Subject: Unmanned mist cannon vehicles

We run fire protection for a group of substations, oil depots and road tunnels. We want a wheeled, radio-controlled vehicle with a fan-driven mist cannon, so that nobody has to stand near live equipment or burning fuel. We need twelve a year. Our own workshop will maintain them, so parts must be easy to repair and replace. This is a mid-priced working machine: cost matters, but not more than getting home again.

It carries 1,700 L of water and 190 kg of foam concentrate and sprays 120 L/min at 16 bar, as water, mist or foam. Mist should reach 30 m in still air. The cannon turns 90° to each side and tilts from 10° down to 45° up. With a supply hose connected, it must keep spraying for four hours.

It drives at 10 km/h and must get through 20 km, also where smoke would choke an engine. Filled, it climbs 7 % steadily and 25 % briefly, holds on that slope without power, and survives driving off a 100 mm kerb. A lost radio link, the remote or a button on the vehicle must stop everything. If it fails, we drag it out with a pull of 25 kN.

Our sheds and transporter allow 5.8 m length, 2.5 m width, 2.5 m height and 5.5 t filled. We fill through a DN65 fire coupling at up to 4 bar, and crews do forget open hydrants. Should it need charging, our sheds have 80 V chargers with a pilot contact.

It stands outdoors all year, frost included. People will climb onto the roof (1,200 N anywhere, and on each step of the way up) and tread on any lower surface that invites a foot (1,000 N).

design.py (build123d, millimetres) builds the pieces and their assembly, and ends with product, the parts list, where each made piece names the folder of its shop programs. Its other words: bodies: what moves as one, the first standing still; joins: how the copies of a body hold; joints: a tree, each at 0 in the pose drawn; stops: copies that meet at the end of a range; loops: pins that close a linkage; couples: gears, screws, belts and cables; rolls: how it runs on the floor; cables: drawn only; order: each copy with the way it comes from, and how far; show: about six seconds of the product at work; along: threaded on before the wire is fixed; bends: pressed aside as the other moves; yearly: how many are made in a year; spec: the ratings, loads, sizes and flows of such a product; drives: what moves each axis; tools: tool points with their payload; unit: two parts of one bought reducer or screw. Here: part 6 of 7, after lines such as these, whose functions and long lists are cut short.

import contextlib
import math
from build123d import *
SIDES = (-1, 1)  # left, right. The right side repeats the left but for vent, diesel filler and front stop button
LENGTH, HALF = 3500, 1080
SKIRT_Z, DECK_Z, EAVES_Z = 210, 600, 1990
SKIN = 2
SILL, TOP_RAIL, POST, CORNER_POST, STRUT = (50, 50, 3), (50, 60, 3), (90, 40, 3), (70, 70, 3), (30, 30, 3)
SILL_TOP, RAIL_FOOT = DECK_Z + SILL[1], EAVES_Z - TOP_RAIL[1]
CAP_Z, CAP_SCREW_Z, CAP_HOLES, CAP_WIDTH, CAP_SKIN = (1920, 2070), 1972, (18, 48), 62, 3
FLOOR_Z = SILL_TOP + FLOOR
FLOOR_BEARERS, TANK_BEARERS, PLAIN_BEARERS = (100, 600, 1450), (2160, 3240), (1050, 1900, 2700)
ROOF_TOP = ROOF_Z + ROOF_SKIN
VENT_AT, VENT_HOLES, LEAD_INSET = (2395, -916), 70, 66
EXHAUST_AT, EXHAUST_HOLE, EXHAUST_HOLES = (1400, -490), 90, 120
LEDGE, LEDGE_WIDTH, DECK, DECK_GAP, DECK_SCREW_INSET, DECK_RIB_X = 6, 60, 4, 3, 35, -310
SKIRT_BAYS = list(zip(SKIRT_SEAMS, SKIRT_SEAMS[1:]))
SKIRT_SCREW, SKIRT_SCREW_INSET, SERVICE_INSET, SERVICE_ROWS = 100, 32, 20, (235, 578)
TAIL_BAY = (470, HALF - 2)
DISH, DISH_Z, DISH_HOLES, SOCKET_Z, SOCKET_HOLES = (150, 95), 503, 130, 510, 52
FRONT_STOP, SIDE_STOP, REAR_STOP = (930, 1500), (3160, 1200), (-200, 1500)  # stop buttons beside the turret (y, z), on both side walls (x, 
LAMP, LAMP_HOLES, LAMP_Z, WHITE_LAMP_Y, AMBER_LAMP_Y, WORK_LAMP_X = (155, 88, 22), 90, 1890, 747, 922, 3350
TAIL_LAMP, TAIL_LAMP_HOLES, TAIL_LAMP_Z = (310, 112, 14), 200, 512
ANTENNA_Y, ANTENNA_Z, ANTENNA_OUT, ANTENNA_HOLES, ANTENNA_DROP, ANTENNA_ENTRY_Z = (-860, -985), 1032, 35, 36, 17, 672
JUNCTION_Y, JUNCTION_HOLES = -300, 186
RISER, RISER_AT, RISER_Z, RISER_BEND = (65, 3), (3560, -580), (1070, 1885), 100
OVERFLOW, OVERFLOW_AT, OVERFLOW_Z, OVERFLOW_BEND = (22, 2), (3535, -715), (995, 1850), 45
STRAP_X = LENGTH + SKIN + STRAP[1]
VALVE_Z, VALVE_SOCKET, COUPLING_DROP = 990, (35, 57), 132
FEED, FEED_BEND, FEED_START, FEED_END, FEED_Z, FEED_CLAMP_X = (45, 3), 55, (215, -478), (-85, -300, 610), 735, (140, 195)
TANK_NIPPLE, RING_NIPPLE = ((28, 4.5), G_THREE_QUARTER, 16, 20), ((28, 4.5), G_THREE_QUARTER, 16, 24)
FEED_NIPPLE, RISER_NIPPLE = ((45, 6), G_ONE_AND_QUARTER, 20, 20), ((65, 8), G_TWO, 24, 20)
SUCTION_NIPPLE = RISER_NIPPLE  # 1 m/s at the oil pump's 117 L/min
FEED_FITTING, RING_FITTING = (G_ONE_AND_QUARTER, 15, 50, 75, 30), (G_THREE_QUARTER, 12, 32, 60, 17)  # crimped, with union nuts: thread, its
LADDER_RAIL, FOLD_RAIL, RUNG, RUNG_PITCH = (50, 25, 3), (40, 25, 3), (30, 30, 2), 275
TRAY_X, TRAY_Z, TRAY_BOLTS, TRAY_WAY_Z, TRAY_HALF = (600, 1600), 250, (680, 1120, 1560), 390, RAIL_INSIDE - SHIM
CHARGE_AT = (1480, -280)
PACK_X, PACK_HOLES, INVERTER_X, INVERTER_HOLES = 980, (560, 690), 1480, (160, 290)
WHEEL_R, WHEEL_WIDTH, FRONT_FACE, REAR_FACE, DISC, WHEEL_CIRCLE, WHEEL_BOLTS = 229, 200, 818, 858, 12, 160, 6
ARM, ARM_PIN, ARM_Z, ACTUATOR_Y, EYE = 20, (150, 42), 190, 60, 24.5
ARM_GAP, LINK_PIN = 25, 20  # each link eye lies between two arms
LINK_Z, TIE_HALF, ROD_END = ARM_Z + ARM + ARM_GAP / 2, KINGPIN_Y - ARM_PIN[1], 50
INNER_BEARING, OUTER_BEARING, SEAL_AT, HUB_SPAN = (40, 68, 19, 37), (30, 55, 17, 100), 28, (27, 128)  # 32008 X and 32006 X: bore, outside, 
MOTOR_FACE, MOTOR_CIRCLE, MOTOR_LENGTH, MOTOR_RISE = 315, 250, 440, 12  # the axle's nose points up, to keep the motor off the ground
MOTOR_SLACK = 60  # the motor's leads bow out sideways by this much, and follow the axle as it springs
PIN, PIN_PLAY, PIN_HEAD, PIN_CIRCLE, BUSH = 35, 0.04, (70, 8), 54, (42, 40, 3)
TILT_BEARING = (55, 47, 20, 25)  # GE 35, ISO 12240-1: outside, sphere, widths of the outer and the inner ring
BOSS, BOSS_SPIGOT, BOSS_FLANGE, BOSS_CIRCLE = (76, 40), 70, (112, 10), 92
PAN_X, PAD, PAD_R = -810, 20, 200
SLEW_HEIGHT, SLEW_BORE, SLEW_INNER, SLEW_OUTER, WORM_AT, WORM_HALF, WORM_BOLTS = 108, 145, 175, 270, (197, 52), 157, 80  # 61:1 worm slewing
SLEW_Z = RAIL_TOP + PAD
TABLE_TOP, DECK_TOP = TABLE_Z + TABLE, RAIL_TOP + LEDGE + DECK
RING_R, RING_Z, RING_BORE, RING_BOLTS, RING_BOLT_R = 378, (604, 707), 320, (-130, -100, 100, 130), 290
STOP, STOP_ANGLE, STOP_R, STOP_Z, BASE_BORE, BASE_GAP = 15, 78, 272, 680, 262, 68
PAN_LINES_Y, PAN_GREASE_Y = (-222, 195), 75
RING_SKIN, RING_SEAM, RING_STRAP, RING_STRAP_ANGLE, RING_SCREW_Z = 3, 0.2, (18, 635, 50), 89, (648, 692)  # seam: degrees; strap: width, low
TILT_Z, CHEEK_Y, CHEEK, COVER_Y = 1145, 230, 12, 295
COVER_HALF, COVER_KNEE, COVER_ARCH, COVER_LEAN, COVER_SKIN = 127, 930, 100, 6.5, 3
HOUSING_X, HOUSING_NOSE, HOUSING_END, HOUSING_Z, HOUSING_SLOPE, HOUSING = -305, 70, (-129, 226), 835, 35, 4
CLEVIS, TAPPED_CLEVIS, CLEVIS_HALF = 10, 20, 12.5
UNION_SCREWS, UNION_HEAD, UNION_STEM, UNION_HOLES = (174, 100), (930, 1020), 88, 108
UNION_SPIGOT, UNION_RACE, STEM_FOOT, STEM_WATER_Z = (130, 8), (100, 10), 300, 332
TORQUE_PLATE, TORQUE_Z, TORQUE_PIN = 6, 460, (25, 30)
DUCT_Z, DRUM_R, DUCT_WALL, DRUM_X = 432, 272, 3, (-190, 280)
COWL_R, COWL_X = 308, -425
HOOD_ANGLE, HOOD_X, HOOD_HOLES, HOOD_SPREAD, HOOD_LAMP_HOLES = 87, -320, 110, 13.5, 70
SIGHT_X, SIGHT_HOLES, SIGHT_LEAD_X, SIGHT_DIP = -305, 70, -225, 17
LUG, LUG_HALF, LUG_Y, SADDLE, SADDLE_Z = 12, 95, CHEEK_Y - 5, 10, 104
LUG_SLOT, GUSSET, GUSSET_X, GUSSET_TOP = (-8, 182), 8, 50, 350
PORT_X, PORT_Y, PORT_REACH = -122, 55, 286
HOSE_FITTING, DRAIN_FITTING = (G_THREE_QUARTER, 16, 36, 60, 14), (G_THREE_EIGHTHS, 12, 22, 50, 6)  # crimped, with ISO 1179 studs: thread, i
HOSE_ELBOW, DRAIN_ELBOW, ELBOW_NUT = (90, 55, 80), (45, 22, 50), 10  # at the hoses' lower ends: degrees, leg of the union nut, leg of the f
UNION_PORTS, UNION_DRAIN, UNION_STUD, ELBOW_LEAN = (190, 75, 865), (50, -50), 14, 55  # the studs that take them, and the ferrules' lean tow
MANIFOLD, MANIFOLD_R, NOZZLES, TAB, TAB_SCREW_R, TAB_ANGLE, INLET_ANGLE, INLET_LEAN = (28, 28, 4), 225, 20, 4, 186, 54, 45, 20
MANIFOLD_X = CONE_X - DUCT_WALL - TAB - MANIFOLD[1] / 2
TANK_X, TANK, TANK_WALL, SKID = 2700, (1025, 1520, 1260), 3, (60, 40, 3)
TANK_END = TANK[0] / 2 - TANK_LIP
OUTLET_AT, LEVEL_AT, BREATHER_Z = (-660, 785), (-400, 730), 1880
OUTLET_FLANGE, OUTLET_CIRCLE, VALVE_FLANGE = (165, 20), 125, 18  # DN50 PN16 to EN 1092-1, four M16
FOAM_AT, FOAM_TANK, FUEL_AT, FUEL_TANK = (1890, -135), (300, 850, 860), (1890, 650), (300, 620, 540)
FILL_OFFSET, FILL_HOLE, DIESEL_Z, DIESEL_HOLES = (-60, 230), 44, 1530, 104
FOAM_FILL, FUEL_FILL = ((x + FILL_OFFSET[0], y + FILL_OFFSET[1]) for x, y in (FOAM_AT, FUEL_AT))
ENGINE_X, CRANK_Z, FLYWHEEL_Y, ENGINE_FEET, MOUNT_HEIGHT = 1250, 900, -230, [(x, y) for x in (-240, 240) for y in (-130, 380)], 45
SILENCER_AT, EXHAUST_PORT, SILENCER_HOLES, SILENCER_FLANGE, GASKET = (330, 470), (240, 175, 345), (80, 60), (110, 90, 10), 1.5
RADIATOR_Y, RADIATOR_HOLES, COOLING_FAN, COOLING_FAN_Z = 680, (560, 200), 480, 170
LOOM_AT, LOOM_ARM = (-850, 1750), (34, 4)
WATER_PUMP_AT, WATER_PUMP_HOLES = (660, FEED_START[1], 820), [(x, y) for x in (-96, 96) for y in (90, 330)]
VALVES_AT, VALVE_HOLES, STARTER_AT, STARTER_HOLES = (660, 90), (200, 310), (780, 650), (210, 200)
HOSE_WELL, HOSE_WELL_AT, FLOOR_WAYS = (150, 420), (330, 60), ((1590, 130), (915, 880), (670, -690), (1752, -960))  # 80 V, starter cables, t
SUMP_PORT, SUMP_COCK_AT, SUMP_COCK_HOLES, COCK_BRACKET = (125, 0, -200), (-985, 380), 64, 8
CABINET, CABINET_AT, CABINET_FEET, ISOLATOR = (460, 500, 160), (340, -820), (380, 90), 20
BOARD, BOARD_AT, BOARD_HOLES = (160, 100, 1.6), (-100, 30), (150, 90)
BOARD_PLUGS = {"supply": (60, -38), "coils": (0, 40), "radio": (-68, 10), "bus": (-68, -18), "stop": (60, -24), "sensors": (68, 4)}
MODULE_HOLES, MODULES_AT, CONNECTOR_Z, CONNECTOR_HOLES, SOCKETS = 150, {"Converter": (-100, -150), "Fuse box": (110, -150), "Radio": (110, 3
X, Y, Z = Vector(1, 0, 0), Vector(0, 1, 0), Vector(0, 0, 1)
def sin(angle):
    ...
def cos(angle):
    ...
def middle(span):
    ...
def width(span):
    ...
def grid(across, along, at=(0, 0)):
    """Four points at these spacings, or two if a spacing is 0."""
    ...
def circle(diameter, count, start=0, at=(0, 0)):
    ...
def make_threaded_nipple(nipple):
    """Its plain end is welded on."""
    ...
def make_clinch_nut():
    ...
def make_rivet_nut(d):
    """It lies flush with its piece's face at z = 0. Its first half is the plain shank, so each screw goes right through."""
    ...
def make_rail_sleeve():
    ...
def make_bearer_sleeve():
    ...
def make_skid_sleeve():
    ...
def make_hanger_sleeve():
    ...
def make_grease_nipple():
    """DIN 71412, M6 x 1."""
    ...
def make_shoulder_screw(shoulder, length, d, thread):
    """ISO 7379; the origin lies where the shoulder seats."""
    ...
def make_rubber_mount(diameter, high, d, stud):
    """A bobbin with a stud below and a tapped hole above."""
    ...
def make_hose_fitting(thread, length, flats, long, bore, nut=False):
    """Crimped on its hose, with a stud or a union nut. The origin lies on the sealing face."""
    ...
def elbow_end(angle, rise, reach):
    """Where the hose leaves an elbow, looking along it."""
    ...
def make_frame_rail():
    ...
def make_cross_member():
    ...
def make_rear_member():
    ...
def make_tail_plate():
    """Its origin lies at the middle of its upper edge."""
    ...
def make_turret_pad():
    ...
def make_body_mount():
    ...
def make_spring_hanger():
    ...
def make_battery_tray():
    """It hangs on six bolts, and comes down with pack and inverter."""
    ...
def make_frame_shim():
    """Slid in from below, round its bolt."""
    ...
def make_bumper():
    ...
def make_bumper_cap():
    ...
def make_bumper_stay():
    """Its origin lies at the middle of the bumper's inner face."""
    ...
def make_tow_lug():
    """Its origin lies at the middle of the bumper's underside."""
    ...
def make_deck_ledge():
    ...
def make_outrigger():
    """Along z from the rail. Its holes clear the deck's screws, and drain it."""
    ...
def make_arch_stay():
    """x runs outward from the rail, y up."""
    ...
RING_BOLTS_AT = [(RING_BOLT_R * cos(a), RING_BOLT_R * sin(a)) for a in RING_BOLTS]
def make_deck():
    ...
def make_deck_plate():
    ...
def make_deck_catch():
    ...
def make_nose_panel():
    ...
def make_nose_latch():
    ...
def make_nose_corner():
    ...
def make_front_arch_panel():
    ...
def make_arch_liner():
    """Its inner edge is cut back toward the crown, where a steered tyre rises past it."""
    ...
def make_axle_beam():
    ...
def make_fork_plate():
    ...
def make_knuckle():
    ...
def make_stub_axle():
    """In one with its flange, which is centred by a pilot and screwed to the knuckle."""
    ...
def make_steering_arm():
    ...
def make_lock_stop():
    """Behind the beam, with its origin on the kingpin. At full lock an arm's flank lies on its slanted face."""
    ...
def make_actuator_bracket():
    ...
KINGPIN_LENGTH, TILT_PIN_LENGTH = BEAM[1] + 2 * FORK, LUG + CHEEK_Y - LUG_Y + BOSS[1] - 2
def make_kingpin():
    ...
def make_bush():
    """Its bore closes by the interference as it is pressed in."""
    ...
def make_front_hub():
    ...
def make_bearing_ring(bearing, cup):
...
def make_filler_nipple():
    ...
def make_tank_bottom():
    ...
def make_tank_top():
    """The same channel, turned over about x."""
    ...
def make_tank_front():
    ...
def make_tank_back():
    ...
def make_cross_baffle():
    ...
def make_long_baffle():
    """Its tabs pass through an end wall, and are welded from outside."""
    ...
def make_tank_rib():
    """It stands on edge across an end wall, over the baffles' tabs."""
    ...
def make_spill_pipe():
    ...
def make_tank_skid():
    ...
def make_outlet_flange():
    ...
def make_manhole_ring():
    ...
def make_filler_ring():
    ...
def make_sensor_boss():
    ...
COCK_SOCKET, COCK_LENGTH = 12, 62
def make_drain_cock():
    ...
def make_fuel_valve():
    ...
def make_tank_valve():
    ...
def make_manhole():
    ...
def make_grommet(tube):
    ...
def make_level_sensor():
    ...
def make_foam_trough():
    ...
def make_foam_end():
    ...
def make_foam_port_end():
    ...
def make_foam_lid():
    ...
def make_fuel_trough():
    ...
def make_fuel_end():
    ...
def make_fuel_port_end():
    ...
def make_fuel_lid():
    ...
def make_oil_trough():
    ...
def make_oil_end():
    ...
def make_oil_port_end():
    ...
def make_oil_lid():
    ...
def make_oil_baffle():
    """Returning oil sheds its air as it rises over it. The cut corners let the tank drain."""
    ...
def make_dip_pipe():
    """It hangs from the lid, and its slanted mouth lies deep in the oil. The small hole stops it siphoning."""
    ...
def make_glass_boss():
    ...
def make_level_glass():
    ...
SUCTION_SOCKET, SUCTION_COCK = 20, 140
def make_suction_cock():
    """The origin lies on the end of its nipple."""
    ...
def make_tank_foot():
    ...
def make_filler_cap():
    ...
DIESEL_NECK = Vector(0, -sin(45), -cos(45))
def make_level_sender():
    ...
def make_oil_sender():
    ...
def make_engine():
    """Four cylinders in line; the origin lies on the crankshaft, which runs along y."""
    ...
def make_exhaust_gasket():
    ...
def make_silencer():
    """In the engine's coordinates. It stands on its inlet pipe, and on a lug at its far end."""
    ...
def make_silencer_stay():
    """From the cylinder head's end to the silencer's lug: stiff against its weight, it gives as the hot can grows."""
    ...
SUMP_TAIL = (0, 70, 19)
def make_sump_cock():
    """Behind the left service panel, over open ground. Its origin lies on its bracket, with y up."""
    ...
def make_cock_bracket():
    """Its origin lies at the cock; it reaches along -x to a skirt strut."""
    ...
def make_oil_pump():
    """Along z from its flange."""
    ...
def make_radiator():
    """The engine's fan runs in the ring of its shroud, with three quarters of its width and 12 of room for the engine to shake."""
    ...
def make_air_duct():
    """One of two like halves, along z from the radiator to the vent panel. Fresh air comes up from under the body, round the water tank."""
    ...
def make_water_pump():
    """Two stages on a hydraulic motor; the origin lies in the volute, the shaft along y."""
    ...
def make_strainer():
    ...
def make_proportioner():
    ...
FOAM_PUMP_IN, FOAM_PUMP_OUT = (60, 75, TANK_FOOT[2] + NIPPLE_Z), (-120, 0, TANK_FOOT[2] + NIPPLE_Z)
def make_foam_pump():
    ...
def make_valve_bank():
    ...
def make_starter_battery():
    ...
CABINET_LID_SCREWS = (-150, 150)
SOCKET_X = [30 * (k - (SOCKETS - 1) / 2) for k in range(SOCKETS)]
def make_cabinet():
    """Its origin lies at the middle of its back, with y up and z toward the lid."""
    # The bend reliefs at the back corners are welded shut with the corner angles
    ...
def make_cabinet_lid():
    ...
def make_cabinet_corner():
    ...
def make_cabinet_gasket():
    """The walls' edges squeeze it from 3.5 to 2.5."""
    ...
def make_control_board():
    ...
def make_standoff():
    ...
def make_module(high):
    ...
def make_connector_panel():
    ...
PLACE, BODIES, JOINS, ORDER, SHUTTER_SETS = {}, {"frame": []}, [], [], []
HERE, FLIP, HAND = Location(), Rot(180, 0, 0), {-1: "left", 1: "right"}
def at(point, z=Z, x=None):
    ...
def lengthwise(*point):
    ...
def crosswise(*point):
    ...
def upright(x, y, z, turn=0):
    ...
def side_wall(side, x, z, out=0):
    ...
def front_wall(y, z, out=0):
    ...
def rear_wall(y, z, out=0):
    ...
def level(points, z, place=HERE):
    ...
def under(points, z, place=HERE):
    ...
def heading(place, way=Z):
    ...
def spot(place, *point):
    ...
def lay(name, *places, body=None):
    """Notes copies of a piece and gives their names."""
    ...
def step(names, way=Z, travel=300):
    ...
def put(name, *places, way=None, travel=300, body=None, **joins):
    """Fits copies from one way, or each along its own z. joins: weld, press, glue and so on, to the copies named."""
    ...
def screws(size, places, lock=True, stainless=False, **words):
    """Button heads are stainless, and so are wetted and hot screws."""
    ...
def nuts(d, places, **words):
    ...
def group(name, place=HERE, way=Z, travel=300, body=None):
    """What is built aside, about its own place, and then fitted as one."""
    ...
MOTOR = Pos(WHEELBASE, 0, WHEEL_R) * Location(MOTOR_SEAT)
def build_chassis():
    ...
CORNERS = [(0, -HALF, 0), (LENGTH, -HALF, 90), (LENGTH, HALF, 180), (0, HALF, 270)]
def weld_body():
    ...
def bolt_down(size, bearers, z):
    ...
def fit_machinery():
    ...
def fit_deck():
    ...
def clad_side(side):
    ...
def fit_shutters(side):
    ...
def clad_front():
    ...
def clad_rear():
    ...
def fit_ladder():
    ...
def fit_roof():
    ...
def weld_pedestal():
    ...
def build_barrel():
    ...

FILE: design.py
def build_turret():
    slew, table = Pos(PAN_X, 0, SLEW_Z), Pos(PAN_X, 0, TABLE_TOP)
    worm_end = lambda side: slew * at((WORM_AT[0], side * WORM_HALF, WORM_AT[1]), side * Y, -side * X)
    with group("slewing drive"):
        step(lay("Slewing housing", slew) + lay("Slewing ring", slew, body="pedestal") + lay("Slewing worm", worm_end(-1), body="pan worm"))
        step(lay("Pan motor", worm_end(-1)) + lay("Pan motor shaft", worm_end(-1), body="pan worm"), -Y, 80)
        step(lay("Pan encoder", worm_end(1)) + lay("Pan encoder shaft", worm_end(1), body="pan worm"), Y, 80)
        put("Grease nipple", *(slew * lengthwise(*p) for p in PAN_GREASE), travel=12)
        screws("Cap M10x30", [place for side in SIDES for place in level(grid(WORM_BOLTS, WORM_BOLTS), 12, worm_end(side))])
    screws("Cap M16x50", under(circle(SLEW_INNER, 16)[1:], -PAD, slew))
    with group("fixed ring", Pos(PAN_X, 0)):
        base = put("Ring base", Pos(0, 0, DECK_TOP))
        band = put("Ring band", Pos(0, 0, RING_Z[0]), weld=base)
        stops = [Rot(0, 0, side * STOP_ANGLE) * crosswise(STOP_R, 0, STOP_Z) for side in SIDES]
        for side, stop in zip(SIDES, stops):
            put("Pan stop", stop, way=Z, weld=base + put("Ring lap", upright(0, 0, RING_Z[0], side * RING_STRAP_ANGLE), weld=base + band))
        put("Ring top", upright(0, 0, RING_Z[1], 180), weld=band)
        put("Pan buffer", *(stop * at((0, 0, -side * STOP / 2), -side * Z) for side, stop in zip(SIDES, stops)), travel=30)
    screws("Hex M8x20", level(RING_BOLTS_AT, RING_Z[0], Pos(PAN_X, 0)))
    nuts(8, under(RING_BOLTS_AT, DECK_TOP - DECK, Pos(PAN_X, 0)))
    with group("pedestal", Pos(PAN_X, 0), body="pedestal"):
        weld_pedestal()
    screws("Cap M16x40", level(circle(SLEW_OUTER, 16, 11.25), 0, table), body="pedestal")
    step(lay("Rotary union", table, body="pedestal") + lay("Union stem", table), Z, 1000)
    screws("Cap M8x25", level(grid(*UNION_SCREWS), 14, table), body="pedestal")
    put("Torque plate", Pos(PAN_X, 0, TORQUE_Z - TORQUE_PLATE), way=-Z)
    screws("Cap M8x20", under(grid(0, UNION_HOLES, (PAN_X, 0)), TORQUE_Z - TORQUE_PLATE))
    put("Drain valve", Pos(PAN_X, 0, STEM_FOOT) * FLIP, travel=30)
    put("Water swivel", upright(PAN_X, 0, UNION_HEAD[1], 90), body="pedestal")
    for side, end in zip(SIDES, UNION_STUDS):
        put("Hose elbow", table * at(end, side * Y, (-sin(ELBOW_LEAN), 0, cos(ELBOW_LEAN))), travel=[(0, side * UNION_STUD, 0), (-60, 0, 30), (0, 0, 500)], body="pedestal")
    put("Drain elbow", table * at(DRAIN_STUD, Z, -X), travel=30, body="pedestal")
    lean = lambda pin: at(pin, EYE_PIN - FOOT_PIN, Y.cross(EYE_PIN - FOOT_PIN))
    step(lay("Tilt cylinder", lean(FOOT_PIN), body="tilt cylinder") + lay("Tilt rod", lean(FOOT_PIN), body="tilt rod") + lay("Rod eye", lean(EYE_PIN), body="tilt rod"))
    put("Cylinder pin", at(FOOT_PIN + Y * CLEVIS_HALF, -Y), travel=[(0, -65, 0), (0, 0, 400)], body="pedestal")
    with group("barrel", BARREL, travel=500, body="barrel"):
        build_barrel()
    for side in SIDES:
        seat, boss = BARREL * at((0, side * (LUG_Y - LUG), 0), side * Y, -side * X), at((PAN_X, side * CHEEK_Y, TILT_Z), side * Y, X)
        pin = put("Tilt pin", seat, way=-side * Y, travel=70, body="barrel")
        screws("Cap M6x20", under(circle(PIN_CIRCLE, 3, 90), -PIN_HEAD[1], seat), body="barrel")
        with group("pivot boss", boss, travel=80, body="pedestal"):
            housing, centre = put("Pivot boss", HERE), Pos(0, 0, TILT_BEARING[2] / 2)
            outer, inner = step(lay("Tilt bearing", centre) + lay("Tilt bearing ball", centre, body="barrel"), -Z, 40)
        JOINS.extend([[outer, *housing, "press"], [inner, *pin, "press"]])
        screws("Cap M8x20", level(BOSS_SCREWS, CHEEK + BOSS_FLANGE[1], boss), body="pedestal")
        if side < 0:
            put("Encoder magnet", seat * Pos(0, 0, TILT_PIN_LENGTH), travel=30, body="barrel", glue=pin)
            put("Tilt encoder", boss * Pos(0, 0, BOSS[1]), travel=40, body="pedestal")
            screws("Button M5x12", level(grid(60, 0), BOSS[1] + 4, boss), body="pedestal")
    put("Cylinder pin", at(EYE_PIN + Y * CLEVIS_HALF, -Y), travel=300, body="barrel")
    for name, turn in (("Front lid", 0), ("Rear lid", 180)):
        lid = upright(PAN_X, 0, 0, turn) * LID
        put(name, lid * Pos(0, 0, 3), way=-Vector(heading(lid, X)), travel=150, body="pedestal")
        screws("Button M5x12", level(LID_SCREWS, 3 + SKIN, lid), body="pedestal")
    for side in SIDES:
        cover = at((PAN_X, side * CHEEK_Y, TILT_Z), side * Y, -side * X)
        with group("side cover", cover, travel=120, body="pedestal"):
            put("Side cover", Pos(0, 0, COVER_Y - COVER_SKIN - CHEEK_Y), weld=put("Cover rim", HERE))
        screws("Button M5x12", [cover * at(point + Z * CHEEK / 2, out) for point, out in cover_screws(0)], body="pedestal")
    ring = Pos(PAN_X, 0, RING_Z[0])
    with group("ring hatch", ring, travel=[(60, 0, 0), (0, 0, 30), (280, 0, 0)]):
        put("Ring top", Pos(0, 0, width(RING_Z)), weld=put("Ring hatch", HERE))
    for side in SIDES:
        put("Ring strap", ring * Rot(0, 0, side * RING_STRAP_ANGLE) * Pos(RING_R, 0), way=side * Y, travel=80)
    screws("Button M5x12", [ring * Location(radial(*place, RING_R + SKIN)) for place in RING_SCREWS])


def on_duct(angle, x, r):
    return DUCT * Location(radial(angle, x, r))


SERVICE_SCREWS = (SERVICE_BAY[0] + SERVICE_INSET, SERVICE_BAY[1] - SERVICE_INSET)
SUMP_COCK = lengthwise(SERVICE_SCREWS[0] + COCK_BRACKET / 2, *SUMP_COCK_AT)
TANK_OUTLET = at((TANK_X - TANK_END - TANK_WALL / 2 - OUTLET_FLANGE[1], *OUTLET_AT), -X, -Y)
BREATHER = at((VENT_AT[0], -TANK[1] / 2, BREATHER_Z), -Y)
CABINET_BACK = crosswise(*CABINET_AT, FLOOR_Z + ISOLATOR + CABINET[1] / 2)
LID_FIXINGS = [at((end * CABINET[0] / 2, y, CABINET[2] - 12), end * X) for end in SIDES for y in CABINET_LID_SCREWS]
JUNCTIONS = (upright(TOP_RAIL[0] / 2, JUNCTION_Y, RAIL_FOOT), upright(LENGTH - TOP_RAIL[0] / 2, 0, RAIL_FOOT, 180))
VALVE = Pos(*RISER_AT, VALVE_Z)
FEED_ENDS = (lengthwise(*FEED_START, FEED_Z), Pos(FEED_END) * FLIP)
FEED_SEATS = [end * Pos(0, 0, sum(FEED_NIPPLE[2:])) for end in FEED_ENDS]
STOP_BUTTONS = (front_wall(*FRONT_STOP, SKIN), *(side_wall(side, *SIDE_STOP, SKIN) for side in SIDES), rear_wall(*REAR_STOP, SKIN))
DIESEL = side_wall(1, FUEL_FILL[0], DIESEL_Z, SKIN)
LID = Location((HOUSING_X, 0, HOUSING_Z), (0, -HOUSING_SLOPE, 0))
DUCT = at((0, 0, DUCT_Z), X, -Z)  # in the barrel's coordinates, and the next in the duct's
RING_INLET = Rot(0, 0, INLET_ANGLE) * Location((MANIFOLD_R, 0, MANIFOLD_X + MANIFOLD[1] / 2), (0, INLET_LEAN, 0)) * Pos(0, 0, RING_NIPPLE[3])

build_chassis()
with group("body", travel=900):
    weld_body()
bolt_down("Hex M12x80", FLOOR_BEARERS, FLOOR_Z)
fit_machinery()
fit_deck()
clad_front()
clad_rear()
fit_ladder()
for side in SIDES:
    clad_side(side)
    fit_shutters(side)
fit_roof()
build_turret()


# ---------------------------------------------------------------- cables and hoses, for the most part
# Each is drawn up to its fitting, tail, port or plug. Hoses under pressure are crimped at both ends; where they meet a bought unit, the fitting is
# left out, as are the clips on the tails of the others and the ties along the way


BRAIDED = 4.8  # bends of the oil hoses under pressure, in diameters: SAE 100R19 asks for a little over 4


def lead(d, *corners, finish="black rubber", body="frame", place=HERE, bend=3.4):
    """A cable or hose along straight runs, with bends of so many diameters."""
    points = [(place * Pos(*corner)).position for corner in corners]
    ways = [(b - a).normalized() for a, b in zip(points, points[1:])]
    through = [(points[0], ways[0])]
    for corner, u, v in zip(points[1:], ways, ways[1:]):
        reach = bend * d * math.tan(math.radians(u.get_angle(v) / 2))
        through += [(corner - u * reach, u), (corner + v * reach, v)]
    return flex(d, *((body, HERE, *knot) for knot in [*through, (points[-1], ways[-1])]), finish=finish)


def flex(d, *knots, finish="black rubber"):
    """knots: (body, place, point, direction)."""
    return {"d": d, "finish": finish, "through": [[body, spot(place, *point), heading(place, Vector(way).normalized())] for body, place, point, way in knots]}


def from_socket(k, d, y, *corners, **words):
    """Out of a socket of the cabinet as far as y, and on from there; a corner's None is the socket's x."""
    x, wall, z = spot(CABINET_BACK, SOCKET_X[k], CONNECTOR_Z, SKIN - 30)
    return lead(d, (x, wall, z), (x, y, z), *((x if u is None else u, v, w) for u, v, w in corners), **words)


def camera_lead(corner, *corners):
    """Up through the roof into the camera's underside."""
    x, y, turn = CORNERS[corner]
    return lead(6, *corners, *(spot(upright(x, y, 0, turn), inset, inset, z) for inset, z in ((120, 1960), (120, 2008), (LEAD_INSET, 2008), (LEAD_INSET, CAP_Z[1] + 29))))


def body_looms():
    yield from_socket(0, 12, -730, (None, -730, 1750), (None, JUNCTION_Y, 1900), (85, JUNCTION_Y, 1900))
    yield from_socket(3, 12, -730, (None, -730, 1500), (450, *LOOM_AT), (3290, *LOOM_AT), (3290, 0, 1750), (3290, 0, 1900), (3415, 0, 1900))
    for k, y, x in zip((1, 2), ANTENNA_Y, (64, 50)):
        foot = -SKIN - ANTENNA_OUT
        yield from_socket(k, 6, -640 - x, (x, -640 - x, 1119), (x, y, 900), (x, y, ANTENNA_ENTRY_Z), (-30, y, ANTENNA_ENTRY_Z), (foot - 18, y, 720), (foot - 18, y, 800), (foot, y, 950), (foot, y, ANTENNA_Z - 18))
    for side in SIDES:
        end, front, rear = JUNCTION_Y + side * 80, (0, 3)[side > 0], (1, 2)[side > 0]
        for x, y in ((52, WHITE_LAMP_Y), (62, AMBER_LAMP_Y)):
            yield lead(6, (x, end, LAMP_Z), (x, side * y, LAMP_Z), (-SKIN, side * y, LAMP_Z))
        yield camera_lead(front, (74, end, 1905), (74, side * 600, 1905), (120, side * 750, 1960))
        yield camera_lead(rear, (3415, side * 30, 1918), (3380, side * 30, 1918), (3380, side * 300, 1918), (3380, side * 400, 1960))
        yield lead(6, (3415, side * 55, 1895), *((WORK_LAMP_X, side * y, z) for y, z in ((55, 1895), (300, 1895), (400, 1945), (800, 1945), (900, LAMP_Z), (HALF + SKIN, LAMP_Z))))
        yield lead(8, (3430, side * 40, 1870), (3430, side * 40, 1200), *((x, side * middle(TAIL_BAY), z) for x, z in ((3420, 800), (3420, TAIL_LAMP_Z), (LENGTH, TAIL_LAMP_Z))))
    front, left, right, rear = (spot(button, 0, 0, -45) for button in STOP_BUTTONS)
    yield lead(8, (60, JUNCTION_Y + 40, 1870), (60, JUNCTION_Y + 40, 1700), (100, FRONT_STOP[0], 1700), (100, *FRONT_STOP), front, finish="yellow rubber")
    yield lead(8, (3430, 0, 1870), (3430, 0, 1500), (3330, 900, SIDE_STOP[1]), (SIDE_STOP[0], 900, SIDE_STOP[1]), right, finish="yellow rubber")
    yield lead(8, (3460, -20, 1870), (3460, -20, 1500), (3330, -900, SIDE_STOP[1]), (SIDE_STOP[0], -900, SIDE_STOP[1]), left, finish="yellow rubber")
    yield lead(8, (3430, -60, 1870), (3430, -60, 1700), (3400, REAR_STOP[0], 1700), (3400, *REAR_STOP), rear, finish="yellow rubber")


def power_cables():
    orange, dish, back = {"finish": "#e8690f plastic"}, middle(SKIRT_BAYS[1]), HALF - 88
    plugs, socket = PACK_X + 372, middle(SKIRT_BAYS[4])
    yield lead(14, (plugs, -220, 440), (1455, -220, 440), (1455, -340, 390), (1455, -700, 390), (dish - 15, -780, DISH_Z), (dish - 15, -back, DISH_Z), **orange)
    yield lead(14, (dish + 15, -back, DISH_Z), (dish + 15, -840, DISH_Z), (1480, -750, 370), (1480, -200, 370), (1480, -110, 370), **orange)
    yield lead(14, (plugs, 60, 475), (1480, 60, 475), (1480, 60, 414), **orange)
    yield lead(16, (socket, 45 - HALF, SOCKET_Z), (socket, -520, SOCKET_Z), (1800, -520, SOCKET_Z), (1505, -520, 410), (1505, CHARGE_AT[1], 410), (1505, CHARGE_AT[1], TRAY_Z + 69), **orange)
    yield lead(16, (1440, CHARGE_AT[1] + 45, 290), (1440, -125, 290), **orange)
    for y in (-35, 0, 35):
        yield lead(14, (1575, y, 320), (1660, y, 320), spot(MOTOR, 125 + MOTOR_SLACK, y, MOTOR_LENGTH + 40), spot(MOTOR, 125, y, 380), spot(MOTOR, 125, y, 320), **orange)
    yield lead(6, (1575, 62, 290), (1660, 62, 290), (1695, 62 + MOTOR_SLACK, 345), spot(MOTOR, -40, 0, MOTOR_LENGTH + 60), spot(MOTOR, -40, 0, MOTOR_LENGTH))
    for side in SIDES:  # to each wheel's brake
        yield lead(8, *((x, side * y, z) for x, y, z in ((1575, 90, 290), (1750, 90, 290), (2150, 300, WHEEL_R), (2440, 300, WHEEL_R), (2440, REAR_FACE - 123, WHEEL_R))))
    x, y = FLOOR_WAYS[0]
    yield from_socket(7, 12, -600, (None, -600, 1000), (900, -600, 1000), (1250, -560, 780), (1660, -560, 780), (1660, -100, 780), (x, y, 780), (x, y, 550), (1545, 95, 470), (1545, 95, 414), **orange)
    x, y = FLOOR_WAYS[1]
    yield lead(12, (830, 760, 862), (830, 760, 930), (x, y + 15, 930), (x, y + 15, DISH_Z), (dish - 15, y + 15, DISH_Z), (dish - 15, back, DISH_Z), finish="red rubber")
    yield lead(12, (dish + 15, back, DISH_Z), (dish + 15, y - 15, DISH_Z), (x, y - 15, DISH_Z), (x, y - 15, 880), (x, 200, 880), (1070, 200, 920), (1070, 110, 920), finish="red rubber")
    yield lead(12, (830, 540, 862), (830, 540, 930), (900, 290, 930), (1110, 290, 930))


def machinery_looms():
    yield from_socket(8, 14, -200, (None, 90, 1050), (VALVES_AT[0], 125, 1050), (VALVES_AT[0], 125, 839))
    pump = FLOOR_Z + 120
    yield from_socket(9, 8, -680, (None, -680, 1060), (1410, -680, 1060), (1410, -680, pump))
    yield lead(6, (1380, -660, pump), (1380, -660, 930), (452, -660, 930), (452, FEED_START[1], 930), (452, FEED_START[1], FEED_Z + 95))  # flow meter
    yield lead(6, (1490, -690, pump), (1490, -690, 900), (1700, -690, 900), (1700, -690, 1640), (*FOAM_AT, 1640), (*FOAM_AT, 1560))
    yield lead(6, (1390, 350, 1000), (1690, 350, 1000), (1690, 450, 900), (1690, 450, 774))  # fuel valve
    yield lead(6, (1390, 350, 1030), (1690, 350, 1030), (1690, 350, 1320), (*FUEL_AT, 1320), (*FUEL_AT, 1240))
    sender = spot(PLACE["Oil sender"][0], 0, 0, 30)
    yield lead(6, (1035, 230, 1100), (980, 230, 1100), (980, 230, 1420), (*sender[:2], 1420), sender)
    yield from_socket(10, 12, -720, (900, -720, 1119), (900, 160, 1119), (1035, 160, 1119))
    yield from_socket(11, 6, -740, (1000, -740, 1119), (1300, -740, 1000), (2120, -740, 1000), (2120, OUTLET_AT[0], 1000), (2120, OUTLET_AT[0], OUTLET_AT[1] + 150))
    yield from_socket(12, 6, -760, (1000, -760, 1119), (1300, -760, 960), (1900, -760, 960), (1900, -590, 960), (2095, -590, 730), (2095, *LEVEL_AT), (2129, *LEVEL_AT))
    yield from_socket(4, 10, -120, (None, -120, 360), (200, -120, 360), (-238, -120, 360), (-238, -120, LINK_Z + 42))
    yield from_socket(5, 6, -90, (None, -90, 545), (200, -90, 545), (PAN_X + WORM_AT[0], PAN_LINES_Y[1], 545), (PAN_X + WORM_AT[0], PAN_LINES_Y[1], SLEW_Z + WORM_AT[1] - 29))
    yield from_socket(6, 12, -100, (None, -100, 440), (PAN_X, -100, 440), (PAN_X, -UNION_STEM / 2, 440))


def cabinet_wiring():
    top = {"Converter": 72, "Fuse box": 57, "Radio": 47, "Panel": 22, "Board": 8 + BOARD[2]}
    plug = {name: ("Board", BOARD_AT[0] + x, BOARD_AT[1] + y) for name, (x, y) in BOARD_PLUGS.items()}
    for d, high, (a, *start), (b, *end) in ((8, 125, ("Panel", -185, CONNECTOR_Z), ("Converter", -150, -150)), (8, 110, ("Converter", -60, -150), ("Fuse box", 70, -150)),
                                           (5, 100, ("Fuse box", 70, -115), plug["supply"]), (5, 90, ("Fuse box", 110, -115), ("Radio", 110, 0)),
                                           (8, 110, ("Fuse box", 160, -130), ("Panel", 185, CONNECTOR_Z)), (8, 70, plug["coils"], ("Panel", -100, CONNECTOR_Z)),
                                           (5, 80, ("Radio", 65, 40), plug["radio"]), (6, 80, ("Radio", 110, 65), ("Panel", 110, CONNECTOR_Z)),
                                           (5, 50, plug["bus"], ("Panel", -60, CONNECTOR_Z)), (5, 55, plug["sensors"], ("Panel", 0, CONNECTOR_Z)),
                                           (5, 82, ("Fuse box", 92, -104), plug["stop"])):
        yield lead(d, (*start, top[a]), (*start, high), (*end, high), (*end, top[b]), place=CABINET_BACK)


def hoses():
    pump_x, pump_y, pump_z = WATER_PUMP_AT
    top, bottom = (spot(seat, 0, 0, FEED_FITTING[3]) for seat in FEED_SEATS)
    yield lead(60, spot(TANK_OUTLET, 0, 0, 140), (1930, *OUTLET_AT), (1650, -885, OUTLET_AT[1]), (pump_x, -885, pump_z), (pump_x, pump_y - 195, pump_z))
    yield lead(FEED[0], (pump_x - 270, pump_y, FEED_Z), top)
    yield lead(FEED[0], bottom, (*FEED_END[:2], STEM_WATER_Z + 13), (-330, FEED_END[1], STEM_WATER_Z + 8), (-640, 0, STEM_WATER_Z), (STEM_FACE, 0, STEM_WATER_Z))  # it falls all the way to the drain valve
    yield lead(20, (VENT_AT[0], -TANK[1] / 2 - 40, BREATHER_Z), (*VENT_AT, BREATHER_Z), (*VENT_AT, ROOF_TOP - 30))
    _, pump_cock, cock, _, valve = (spot(place, 0, 0, COCK_LENGTH) for place in PLACE["Drain cock"] + PLACE["Fuel valve"])
    yield lead(16, pump_cock, (pump_x, FLOOR_WAYS[2][1], pump_cock[2]), (pump_x, FLOOR_WAYS[2][1], DECK_Z))  # the pump's drain ends in the open
    # Foam: filler, tank, dosing pump, injector
    suction, delivery = (spot(PLACE["Foam pump"][0], *port) for port in (FOAM_PUMP_IN, FOAM_PUMP_OUT))
    yield lead(50, (*FOAM_FILL, ROOF_TOP - 40), spot(PLACE["Foam filler nipple"][0], 0, 0, 40))
    yield lead(20, cock, (suction[0], *cock[1:]), suction)
    yield lead(20, delivery, (1200, *delivery[1:]), (1020, -520, 712), (900, -520, 712), (900, -520, 1020), (480, pump_y, 1020), (480, pump_y, FEED_Z + 95))
    # Fuel, coolant and the lagged, flexible exhaust
    yield lead(50, spot(DIESEL, *DIESEL_NECK * 100), (*FUEL_FILL, DIESEL_Z - (HALF + SKIN - FUEL_FILL[1])), spot(PLACE["Fuel filler nipple"][0], 0, 0, 40))
    yield lead(18, valve, (1585, *valve[1:]), (1585, 250, 850), (1390, 250, 850))
    yield lead(18, (1706.5, 450, 1082), (1600, 450, 1082), (1500, 400, 1082), (1390, 400, 1082))
    yield lead(32, (ENGINE_X, 390, 1350), (ENGINE_X, 390, 1520), (1450, RADIATOR_Y, 1520), (1450, RADIATOR_Y, 1394))
    yield lead(32, (1390, 300, 960), (1545, 300, 960), (1545, 500, 760), (1545, 620, 760))
    x, z = ENGINE_X + SILENCER_AT[0], CRANK_Z + SILENCER_AT[1]
    yield lead(66, (x, -260, z), (x, EXHAUST_AT[1], z), (*EXHAUST_AT, 1720), (*EXHAUST_AT, ROOF_TOP - 70), finish="stainless steel")
    sump, tap, low = spot(PLACE["Hose fitting"][0], 0, 0, HOSE_FITTING[3]), spot(SUMP_COCK, *SUMP_TAIL), FLOOR_Z + 24
    yield lead(25, sump, (1600, *sump[1:]), (1600, -300, low), (tap[0], -800, low), (*tap[:2], low), tap)  # the sump's drain
    # Oil: tank, pump, valve bank, cooler and back
    intake, back = spot(PLACE["Suction cock"][0], 0, 0, SUCTION_COCK), spot(PLACE["Oil nipple"][0], 0, 0, 40)
    pump_leak, fan_leak = (spot(place, 0, 0, 40) for place in PLACE["Fuel nipple"][-2:])
    yield lead(62, intake, (900, *intake[1:]), (900, -400, 880), (1194, -400, 880))  # DN50, corrugated
    yield lead(28, (1194, -320, 920), (990, -320, 920), (990, 0, 735), (745, 0, 735), bend=BRAIDED)
    yield lead(28, (690, 195, 839), (690, 195, 1000), (690, RADIATOR_Y, 1000), (930, RADIATOR_Y, 1000))
    yield lead(32, (930, RADIATOR_Y, 1200), (760, RADIATOR_Y, 1200), (760, RADIATOR_Y, 1500), (*back[:2], 1500), back)
    yield lead(10, (1215, -420, 995), (1000, -420, 995), (800, -100, 995), (800, 55, 995), (800, 55, 760), (745, 55, 760), bend=BRAIDED)  # load signal
    yield lead(18, (1194, -455, 950), (950, -455, 950), (950, -455, 1082), (830, -300, 1082), (830, *pump_leak[1:]), pump_leak)  # the pump's leak oil
    for x in (630, 690):
        yield lead(14, (x, -35, 839), (x, -35, 955), (x, -180, 955), (x, -180, pump_z + 60), bend=BRAIDED)
    # Under the deck to the turret
    yield lead(18, (STEM_FACE, 0, 440), (295, 0, 440), (295, 0, 940), (295, 250, 940), (650, 250, 940), (650, 250, 1082), (650, *fan_leak[1:]), fan_leak)  # the fan motor's leak oil
    for side in SIDES:
        yield lead(25, (575, side * 22, 720), (350, side * 22, 720), (350, side * 22, 395), (STEM_FACE, side * 22, 395), bend=BRAIDED)
        yield lead(12, (575, side * 24, 765), (295, side * 24, 765), (295, side * 24, 440), (STEM_FACE, side * 24, 440), bend=BRAIDED)
        x, y, z = PAN_X + WORM_AT[0] + side * 13, 115 + side * 15, 500 + side * 12
        yield lead(12, (575, y, 740), (330, y, 740), (330, y, z), (150, y, z), (x, PAN_LINES_Y[0], z), (x, PAN_LINES_Y[0], SLEW_Z + WORM_AT[1] - 48), bend=BRAIDED)

def turret_lines():
    pan, sight, low = Pos(PAN_X, 0), BARREL * on_duct(180, SIGHT_X, COWL_R), DUCT_Z - PORT_REACH
    on_pedestal, on_barrel = (lambda *knot: ("pedestal", pan, *knot)), (lambda *knot: ("barrel", BARREL, *knot))
    skin = lambda angle, x, r, way: ("barrel", BARREL * on_duct(angle, x, r), (0, 0, 0), way)
    into = lambda place, elbow: ("pedestal", place * elbow_end(*elbow), (0, 0, 0), -Z)
    for side, elbow in zip(SIDES, PLACE["Hose elbow"]):
        # DN16 to SAE 100R19, 280 bar, which may bend to 100; 480 long between its ferrules, it keeps a radius of 125 over the whole tilt
        yield flex(25, on_barrel((PORT_X, side * PORT_Y, low - HOSE_FITTING[3]), -Z), on_pedestal((-107, side * 80, 1080), (0.35, side * 0.25, -0.9)), into(elbow, HOSE_ELBOW))
        yield flex(8, on_pedestal((-22, 100 + side * 12, 880), -X), ("tilt cylinder", pan, (-172, 40, 857 + side * 10), -Y))
        yield flex(5, ("barrel", sight, (24, side * 4, 34), X), ("barrel", sight, (SIGHT_LEAD_X - SIGHT_X, side * 4, 0), -Z), skin(side * 168, SIGHT_LEAD_X, 284, side * Y),
                   skin(side * 130, SIGHT_LEAD_X, 284, side * Y), skin(side * 96, -238, 280, (-0.6, side, 0)), skin(side * HOOD_ANGLE, HOOD_X + 42, COWL_R - 2, (-1, side * 0.1, 1)),
                   skin(side * HOOD_ANGLE, HOOD_X + 6, COWL_R + 14, -X))
    # The case drain, DN6 to EN 854 2TE, which may bend to 40; it is 250 long, and its ferrules are never more than 220 apart
    yield flex(12, on_barrel((PORT_X, 0, low - DRAIN_FITTING[3]), -Z), on_barrel((-98, -25, -7), (0.7, -0.4, -0.6)), into(PLACE["Drain elbow"][0], DRAIN_ELBOW))
    yield flex(26, on_pedestal((0, SWIVEL_REACH, TILT_Z), Y), on_barrel((-95, 172, 30), (-1, 0.05, 0.6)), skin(INLET_ANGLE, -270, 286, (-1, 0, -0.1)),
               ("barrel", BARREL * DUCT * RING_INLET, (0, 0, RING_NIPPLE[2] + RING_FITTING[3]), -Z))
    yield flex(14, on_pedestal((35, -75, 1010), -Y), on_pedestal((30, -160, 1085), Z), on_barrel((35, -160, 100), Z), on_barrel((LUG_SLOT[0], LUG / 2 - LUG_Y, LUG_SLOT[1]), (-0.8, -1, 0.1)),
               on_barrel((-110, -258, 225), (-1, 0, 0.55)), skin(-62, -230, 286, (-1, 0.35, 0)), skin(-84, -345, 274, (-0.4, 1, -0.1)), skin(-120, -345, 264, (0.1, 1, 0)),
               skin(-167, SIGHT_X, 256, (0, 1, 0.1)), skin(180, SIGHT_X, COWL_R, Z))
    yield lead(5, (0, -69, UNION_HEAD[0]), (0, -69, 880), (0, -279, 880), (0, -279, TILT_Z - 23), body="pedestal", place=pan)


STEM_FACE = PAN_X + UNION_STEM / 2
CABLES = [cable for lines in (body_looms, power_cables, machinery_looms, cabinet_wiring, hoses, turret_lines) for cable in lines()]


def copies(name, piece):
    return [place * piece for place in PLACE[name]]


if __name__ == "__main__":
    assembly = Compound(children=[
        *copies("Frame rail", make_frame_rail()),  # Frame rail
        *copies("Cross member", make_cross_member()),  # Cross member
        *copies("Rear member", make_rear_member()),  # Rear member
        *copies("Tail plate", make_tail_plate()),  # Tail plate
        *copies("Turret pad", make_turret_pad()),  # Turret pad
        *copies("Deck ledge", make_deck_ledge()),  # Deck ledge
        *copies("Nose panel", make_nose_panel()),  # Nose panel
        *copies("Rail sleeve", make_rail_sleeve()),  # Rail sleeve
        *copies("Body mount", make_body_mount()),  # Body mount
        *copies("Spring hanger", make_spring_hanger()),  # Spring hanger
        *copies("Bump seat", make_bump_seat()),  # Bump seat
        *copies("Damper stud", make_damper_stud()),  # Damper stud
        *copies("Nose corner", make_nose_corner()),  # Nose corner
        *copies("Outrigger", make_outrigger()),  # Outrigger
        *copies("Arch stay", make_arch_stay()),  # Arch stay
        *copies("Front arch panel", make_front_arch_panel()),  # Front arch panel
        *copies("Arch liner", make_arch_liner()),  # Arch liner
        *copies("Rivet nut M10", make_rivet_nut(10)),  # Rivet nut M10
        *copies("Rivet nut M6", make_rivet_nut(6)),  # Rivet nut M6
        *copies("Leaf spring", make_leaf_spring()),  # Leaf spring
        *copies("Bump stop", make_bump_stop()),  # Bump stop
        *copies("Hanger sleeve", make_hanger_sleeve()),  # Hanger sleeve
        *copies("Axle beam", make_axle_beam()),  # Axle beam
        *copies("Fork plate", make_fork_plate()),  # Fork plate
        *copies("Actuator bracket", make_actuator_bracket()),  # Actuator bracket
        *copies("Lock stop", make_lock_stop()),  # Lock stop
        *copies("Knuckle", make_knuckle()),  # Knuckle
        *copies("Steering arm", make_steering_arm()),  # Steering arm
        *copies("Bush", make_bush()),  # Bush
        *copies("Grease nipple", make_grease_nipple()),  # Grease nipple
        *copies("Stub axle", make_stub_axle()),  # Stub axle
        *copies("Front hub", make_front_hub()),  # Front hub
        *copies("Inner bearing cup", make_bearing_ring(INNER_BEARING, cup=True)),  # Inner bearing cup
        *copies("Inner bearing cone", make_bearing_ring(INNER_BEARING, cup=False)),  # Inner bearing cone
        *copies("Hub seal", make_hub_seal()),  # Hub seal
        *copies("Outer bearing cup", make_bearing_ring(OUTER_BEARING, cup=True)),  # Outer bearing cup
        *copies("Outer bearing cone", make_bearing_ring(OUTER_BEARING, cup=False)),  # Outer bearing cone
        *copies("Hub washer", make_hub_washer()),  # Hub washer
        *copies("Hub nut", make_hub_nut()),  # Hub nut
        *copies("Hub cap", make_hub_cap()),  # Hub cap
        *copies("Kingpin", make_kingpin()),  # Kingpin
        *copies("Tie rod", make_tie_rod()),  # Tie rod
        *copies("Rod end", make_rod_end()),  # Rod end
        *copies("Steering actuator", make_steering_actuator()),  # Steering actuator
        *copies("Steering rod", make_steering_rod()),  # Steering rod
        *copies("Link pin", make_shoulder_screw(LINK_PIN, 2 * ARM + ARM_GAP, 16, 22)),  # Link pin
        *copies("Spring plate", make_spring_plate()),  # Spring plate
        *copies("Damper ear", make_damper_ear()),  # Damper ear
        *copies("Damper", make_damper()),  # Damper
        *copies("U-bolt", make_u_bolt()),  # U-bolt
        *copies("Wheel", make_wheel()),  # Wheel
        *copies("Tyre", make_tyre()),  # Tyre
        *copies("Rear hub", make_rear_hub()),  # Rear hub
        *copies("Drive axle", make_drive_axle()),  # Drive axle
        *copies("Axle pinion", make_axle_pinion()),  # Axle pinion
        *copies("Traction motor", make_traction_motor()),  # Traction motor
        *copies("Traction rotor", make_traction_rotor()),  # Traction rotor
        *copies("Bumper", make_bumper()),  # Bumper
        *copies("Bumper cap", make_bumper_cap()),  # Bumper cap
        *copies("Bumper stay", make_bumper_stay()),  # Bumper stay
        *copies("Tow lug", make_tow_lug()),  # Tow lug
        *copies("Frame shim", make_frame_shim()),  # Frame shim
        *copies("Battery tray", make_battery_tray()),  # Battery tray
        *copies("Rivet nut M8", make_rivet_nut(8)),  # Rivet nut M8
        *copies("Rivet nut M12", make_rivet_nut(12)),  # Rivet nut M12
        *copies("Tray grommet", make_cable_grommet(*GROMMETS["Tray grommet"])),  # Tray grommet
        *copies("Battery pack", make_battery_pack()),  # Battery pack
        *copies("Inverter", make_inverter()),  # Inverter
        *copies("Charge contactor", make_charge_contactor()),  # Charge contactor
        *copies("Left sill", make_left_sill()),  # Left sill
        *copies("Bolted bearer", make_bolted_bearer()),  # Bolted bearer
        *copies("Bearer sleeve", make_bearer_sleeve()),  # Bearer sleeve
        *copies("Bearer", make_bearer()),  # Bearer
        *copies("Right sill", make_right_sill()),  # Right sill
        *copies("Front floor", make_front_floor()),  # Front floor
        *copies("Rear floor", make_rear_floor()),  # Rear floor
        *copies("Corner post", make_corner_post()),  # Corner post
        *copies("Riser corner post", make_riser_corner_post()),  # Riser corner post
        *copies("Ladder corner post", make_ladder_corner_post()),  # Ladder corner post
        *copies("Front sill", make_front_sill()),  # Front sill
        *copies("Rear sill", make_rear_sill()),  # Rear sill
        *copies("Wall post", make_wall_post()),  # Wall post
        *copies("Front top rail", make_front_top_rail()),  # Front top rail
        *copies("Riser post", make_riser_post()),  # Riser post
        *copies("Ladder post", make_ladder_post()),  # Ladder post
        *copies("Rear top rail", make_rear_top_rail()),  # Rear top rail
        *copies("Loom arm", make_loom_arm()),  # Loom arm
        *copies("Left top rail", make_left_top_rail()),  # Left top rail
        *copies("Skirt strut", make_skirt_strut()),  # Skirt strut
        *copies("Rear arch skirt", make_rear_arch_skirt()),  # Rear arch skirt
        *copies("Right top rail", make_right_top_rail()),  # Right top rail
        *copies("Rivet nut M5", make_rivet_nut(5)),  # Rivet nut M5
        *copies("Loom grommet", make_cable_grommet(*GROMMETS["Loom grommet"])),  # Loom grommet
        *copies("Floor grommet", make_cable_grommet(*GROMMETS["Floor grommet"])),  # Floor grommet
        *copies("Tank bottom", make_tank_bottom()),  # Tank bottom
        *copies("Tank skid", make_tank_skid()),  # Tank skid
        *copies("Skid sleeve", make_skid_sleeve()),  # Skid sleeve
        *copies("Cross baffle", make_cross_baffle()),  # Cross baffle
        *copies("Spill pipe", make_spill_pipe()),  # Spill pipe
        *copies("Long baffle", make_long_baffle()),  # Long baffle
        *copies("Tank top", make_tank_top()),  # Tank top
        *copies("Tank front", make_tank_front()),  # Tank front
        *copies("Tank back", make_tank_back()),  # Tank back
        *copies("Tank rib", make_tank_rib()),  # Tank rib
        *copies("Outlet flange", make_outlet_flange()),  # Outlet flange
        *copies("Sensor boss", make_sensor_boss()),  # Sensor boss
        *copies("Manhole ring", make_manhole_ring()),  # Manhole ring
        *copies("Nipple", make_nipple()),  # Nipple
        *copies("Threaded nipple", make_threaded_nipple(TANK_NIPPLE)),  # Threaded nipple
        *copies("Drain cock", make_drain_cock()),  # Drain cock
        *copies("Tank valve", make_tank_valve()),  # Tank valve
        *copies("Level sensor", make_level_sensor()),  # Level sensor
        *copies("Manhole", make_manhole()),  # Manhole
        *copies("Riser grommet", make_grommet(RISER)),  # Riser grommet
        *copies("Overflow grommet", make_grommet(OVERFLOW)),  # Overflow grommet
        *copies("Engine mount", make_rubber_mount(60, MOUNT_HEIGHT, 10, 25)),  # Engine mount
        *copies("Engine", make_engine()),  # Engine
        *copies("Silencer", make_silencer()),  # Silencer
        *copies("Exhaust gasket", make_exhaust_gasket()),  # Exhaust gasket
        *copies("Silencer stay", make_silencer_stay()),  # Silencer stay
        *copies("Sump cock", make_sump_cock()),  # Sump cock
        *copies("Cock bracket", make_cock_bracket()),  # Cock bracket
        *copies("Oil pump", make_oil_pump()),  # Oil pump
        *copies("Water pump", make_water_pump()),  # Water pump
        *copies("Strainer", make_strainer()),  # Strainer
        *copies("Proportioner", make_proportioner()),  # Proportioner
        *copies("Radiator", make_radiator()),  # Radiator
        *copies("Valve bank", make_valve_bank()),  # Valve bank
        *copies("Starter battery", make_starter_battery()),  # Starter battery
        *copies("Foam pump", make_foam_pump()),  # Foam pump
        *copies("Air duct", make_air_duct()),  # Air duct
        *copies("Foam trough", make_foam_trough()),  # Foam trough
        *copies("Foam tank foot", make_tank_foot()),  # Foam tank foot
        *copies("Foam port end", make_foam_port_end()),  # Foam port end
        *copies("Foam end", make_foam_end()),  # Foam end
        *copies("Foam lid", make_foam_lid()),  # Foam lid
        *copies("Foam filler ring", make_filler_ring()),  # Foam filler ring
        *copies("Foam filler nipple", make_filler_nipple()),  # Foam filler nipple
        *copies("Level sender", make_level_sender()),  # Level sender
        *copies("Oil trough", make_oil_trough()),  # Oil trough
        *copies("Oil tank foot", make_tank_foot()),  # Oil tank foot
        *copies("Fuel port end", make_fuel_port_end()),  # Fuel port end
        *copies("Oil end", make_oil_end()),  # Oil end
        *copies("Fuel lid", make_fuel_lid()),  # Fuel lid
        *copies("Oil filler ring", make_filler_ring()),  # Oil filler ring
        *copies("Fuel filler nipple", make_filler_nipple()),  # Fuel filler nipple
        *copies("Fuel nipple", make_nipple()),  # Fuel nipple
        *copies("Fuel outlet", make_threaded_nipple(TANK_NIPPLE)),  # Fuel outlet
        *copies("Fuel valve", make_fuel_valve()),  # Fuel valve
        *copies("Oil port end", make_oil_port_end()),  # Oil port end
        *copies("Oil lid", make_oil_lid()),  # Oil lid
        *copies("Oil nipple", make_oil_nipple()),  # Oil nipple
        *copies("Fuel trough", make_fuel_trough()),  # Fuel trough
        *copies("Fuel end", make_fuel_end()),  # Fuel end
        *copies("Oil baffle", make_oil_baffle()),  # Oil baffle
        *copies("Dip pipe", make_dip_pipe()),  # Dip pipe
        *copies("Suction nipple", make_threaded_nipple(SUCTION_NIPPLE)),  # Suction nipple
        *copies("Suction cock", make_suction_cock()),  # Suction cock
        *copies("Glass boss", make_glass_boss()),  # Glass boss
        *copies("Level glass", make_level_glass()),  # Level glass
        *copies("Oil sender", make_oil_sender()),  # Oil sender
        *copies("Filler cap", make_filler_cap()),  # Filler cap
        *copies("Junction box", make_junction_box()),  # Junction box
        *copies("Cabinet mount", make_rubber_mount(25, ISOLATOR, 6, 18)),  # Cabinet mount
        *copies("Cabinet", make_cabinet()),  # Cabinet
        *copies("Cabinet corner", make_cabinet_corner()),  # Cabinet corner
        *copies("Clinch nut", make_clinch_nut()),  # Clinch nut
        *copies("Standoff", make_standoff()),  # Standoff
        *copies("Control board", make_control_board()),  # Control board
        *copies("Converter", make_module(70)),  # Converter
        *copies("Fuse box", make_module(55)),  # Fuse box
        *copies("Radio", make_module(45)),  # Radio
        *copies("Connector panel", make_connector_panel()),  # Connector panel
        *copies("Cabinet lid", make_cabinet_lid()),  # Cabinet lid
        *copies("Cabinet gasket", make_cabinet_gasket()),  # Cabinet gasket
        *copies("Deck", make_deck()),  # Deck
        *copies("Deck grommet", make_cable_grommet(*GROMMETS["Deck grommet"])),  # Deck grommet
        *copies("Deck plate", make_deck_plate()),  # Deck plate
        *copies("Deck catch", make_deck_catch()),  # Deck catch
        *copies("Nose latch", make_nose_latch()),  # Nose latch
        *copies("Feed elbow", make_feed_elbow()),  # Feed elbow
        *copies("Feed nipple", make_threaded_nipple(FEED_NIPPLE)),  # Feed nipple
        *copies("Feed clamp", make_pipe_clamp(FEED, FEED_Z - FLOOR_Z)),  # Feed clamp
        *copies("Feed fitting", make_hose_fitting(*FEED_FITTING, nut=True)),  # Feed fitting
        *copies("Left front panel", make_left_front_panel()),  # Left front panel
        *copies("Cable grommet", make_cable_grommet(*GROMMETS["Cable grommet"])),  # Cable grommet
        *copies("Work lamp", make_lamp()),  # Work lamp
        *copies("Work lamp lens", make_lamp_lens()),  # Work lamp lens
        *copies("Warning lamp", make_lamp()),  # Warning lamp
        *copies("Warning lamp lens", make_lamp_lens()),  # Warning lamp lens
        *copies("Right front panel", make_right_front_panel()),  # Right front panel
        *copies("Stop button", make_stop_button()),  # Stop button
        *copies("Antenna bracket", make_antenna_bracket()),  # Antenna bracket
        *copies("Antenna", make_antenna()),  # Antenna
        *copies("Antenna ferrule", make_antenna_ferrule()),  # Antenna ferrule
        *copies("Riser panel", make_riser_panel()),  # Riser panel
        *copies("Rear panel", make_rear_panel()),  # Rear panel
        *copies("Ladder panel", make_ladder_panel()),  # Ladder panel
        *copies("Tail skirt", make_tail_skirt()),  # Tail skirt
        *copies("Tail lamp", make_tail_lamp()),  # Tail lamp
        *copies("Indicator lens", make_tail_lens()),  # Indicator lens
        *copies("Tail lens", make_tail_lens()),  # Tail lens
        *copies("Reversing lens", make_tail_lens()),  # Reversing lens
        *copies("Pipe strap", make_pipe_strap()),  # Pipe strap
        *copies("Overflow", make_overflow()),  # Overflow
        *copies("Overflow clamp", make_pipe_clamp(OVERFLOW, OVERFLOW_AT[0] - STRAP_X)),  # Overflow clamp
        *copies("Riser", make_riser()),  # Riser
        *copies("Riser clamp", make_pipe_clamp(RISER, RISER_AT[0] - STRAP_X)),  # Riser clamp
        *copies("Riser nipple", make_threaded_nipple(RISER_NIPPLE)),  # Riser nipple
        *copies("Fill valve", make_fill_valve()),  # Fill valve
        *copies("Fill ball", make_fill_ball()),  # Fill ball
        *copies("Valve grip", make_valve_grip()),  # Valve grip
        *copies("Fill coupling", make_fill_coupling()),  # Fill coupling
        *copies("Coupling cap", make_coupling_cap()),  # Coupling cap
        *copies("Riser cover", make_riser_cover()),  # Riser cover
        *copies("Top ladder bracket", make_top_ladder_bracket()),  # Top ladder bracket
        *copies("Ladder strap", make_ladder_strap()),  # Ladder strap
        *copies("Hinge bracket", make_hinge_bracket()),  # Hinge bracket
        *copies("Ladder rail", make_ladder_rail()),  # Ladder rail
        *copies("Rung", make_rung()),  # Rung
        *copies("Clip rung", make_clip_rung()),  # Clip rung
        *copies("Rail plug", make_tube_plug(LADDER_RAIL)),  # Rail plug
        *copies("Ladder buffer", make_ladder_buffer()),  # Ladder buffer
        *copies("Ladder clip", make_ladder_clip()),  # Ladder clip
        *copies("Fold rail", make_fold_rail()),  # Fold rail
        *copies("Fold rung", make_fold_rung()),  # Fold rung
        *copies("Fold rail plug", make_tube_plug(FOLD_RAIL)),  # Fold rail plug
        *copies("Ladder pin", make_shoulder_screw(10, 30, 8, 13)),  # Ladder pin
        *copies("Short skirt", make_short_skirt()),  # Short skirt
        *copies("Isolator skirt", make_isolator_skirt()),  # Isolator skirt
        *copies("Socket skirt", make_socket_skirt()),  # Socket skirt
        *copies("Charging socket", make_charging_socket()),  # Charging socket
        *copies("Isolator dish", make_isolator_dish()),  # Isolator dish
        *copies("Isolator handle", make_isolator_handle()),  # Isolator handle
        *copies("Service panel", make_service_panel()),  # Service panel
        *copies("Narrow side panel", make_narrow_side_panel()),  # Narrow side panel
        *copies("Wide side panel", make_wide_side_panel()),  # Wide side panel
        *copies("Wide roller", make_wide_roller()),  # Wide roller
        *copies("Wide curtain", make_wide_curtain()),  # Wide curtain
        *copies("Wide bottom rail", make_wide_bottom_rail()),  # Wide bottom rail
        *copies("Shutter buffer", make_shutter_buffer()),  # Shutter buffer
        *copies("Left shutter guide", make_left_shutter_guide()),  # Left shutter guide
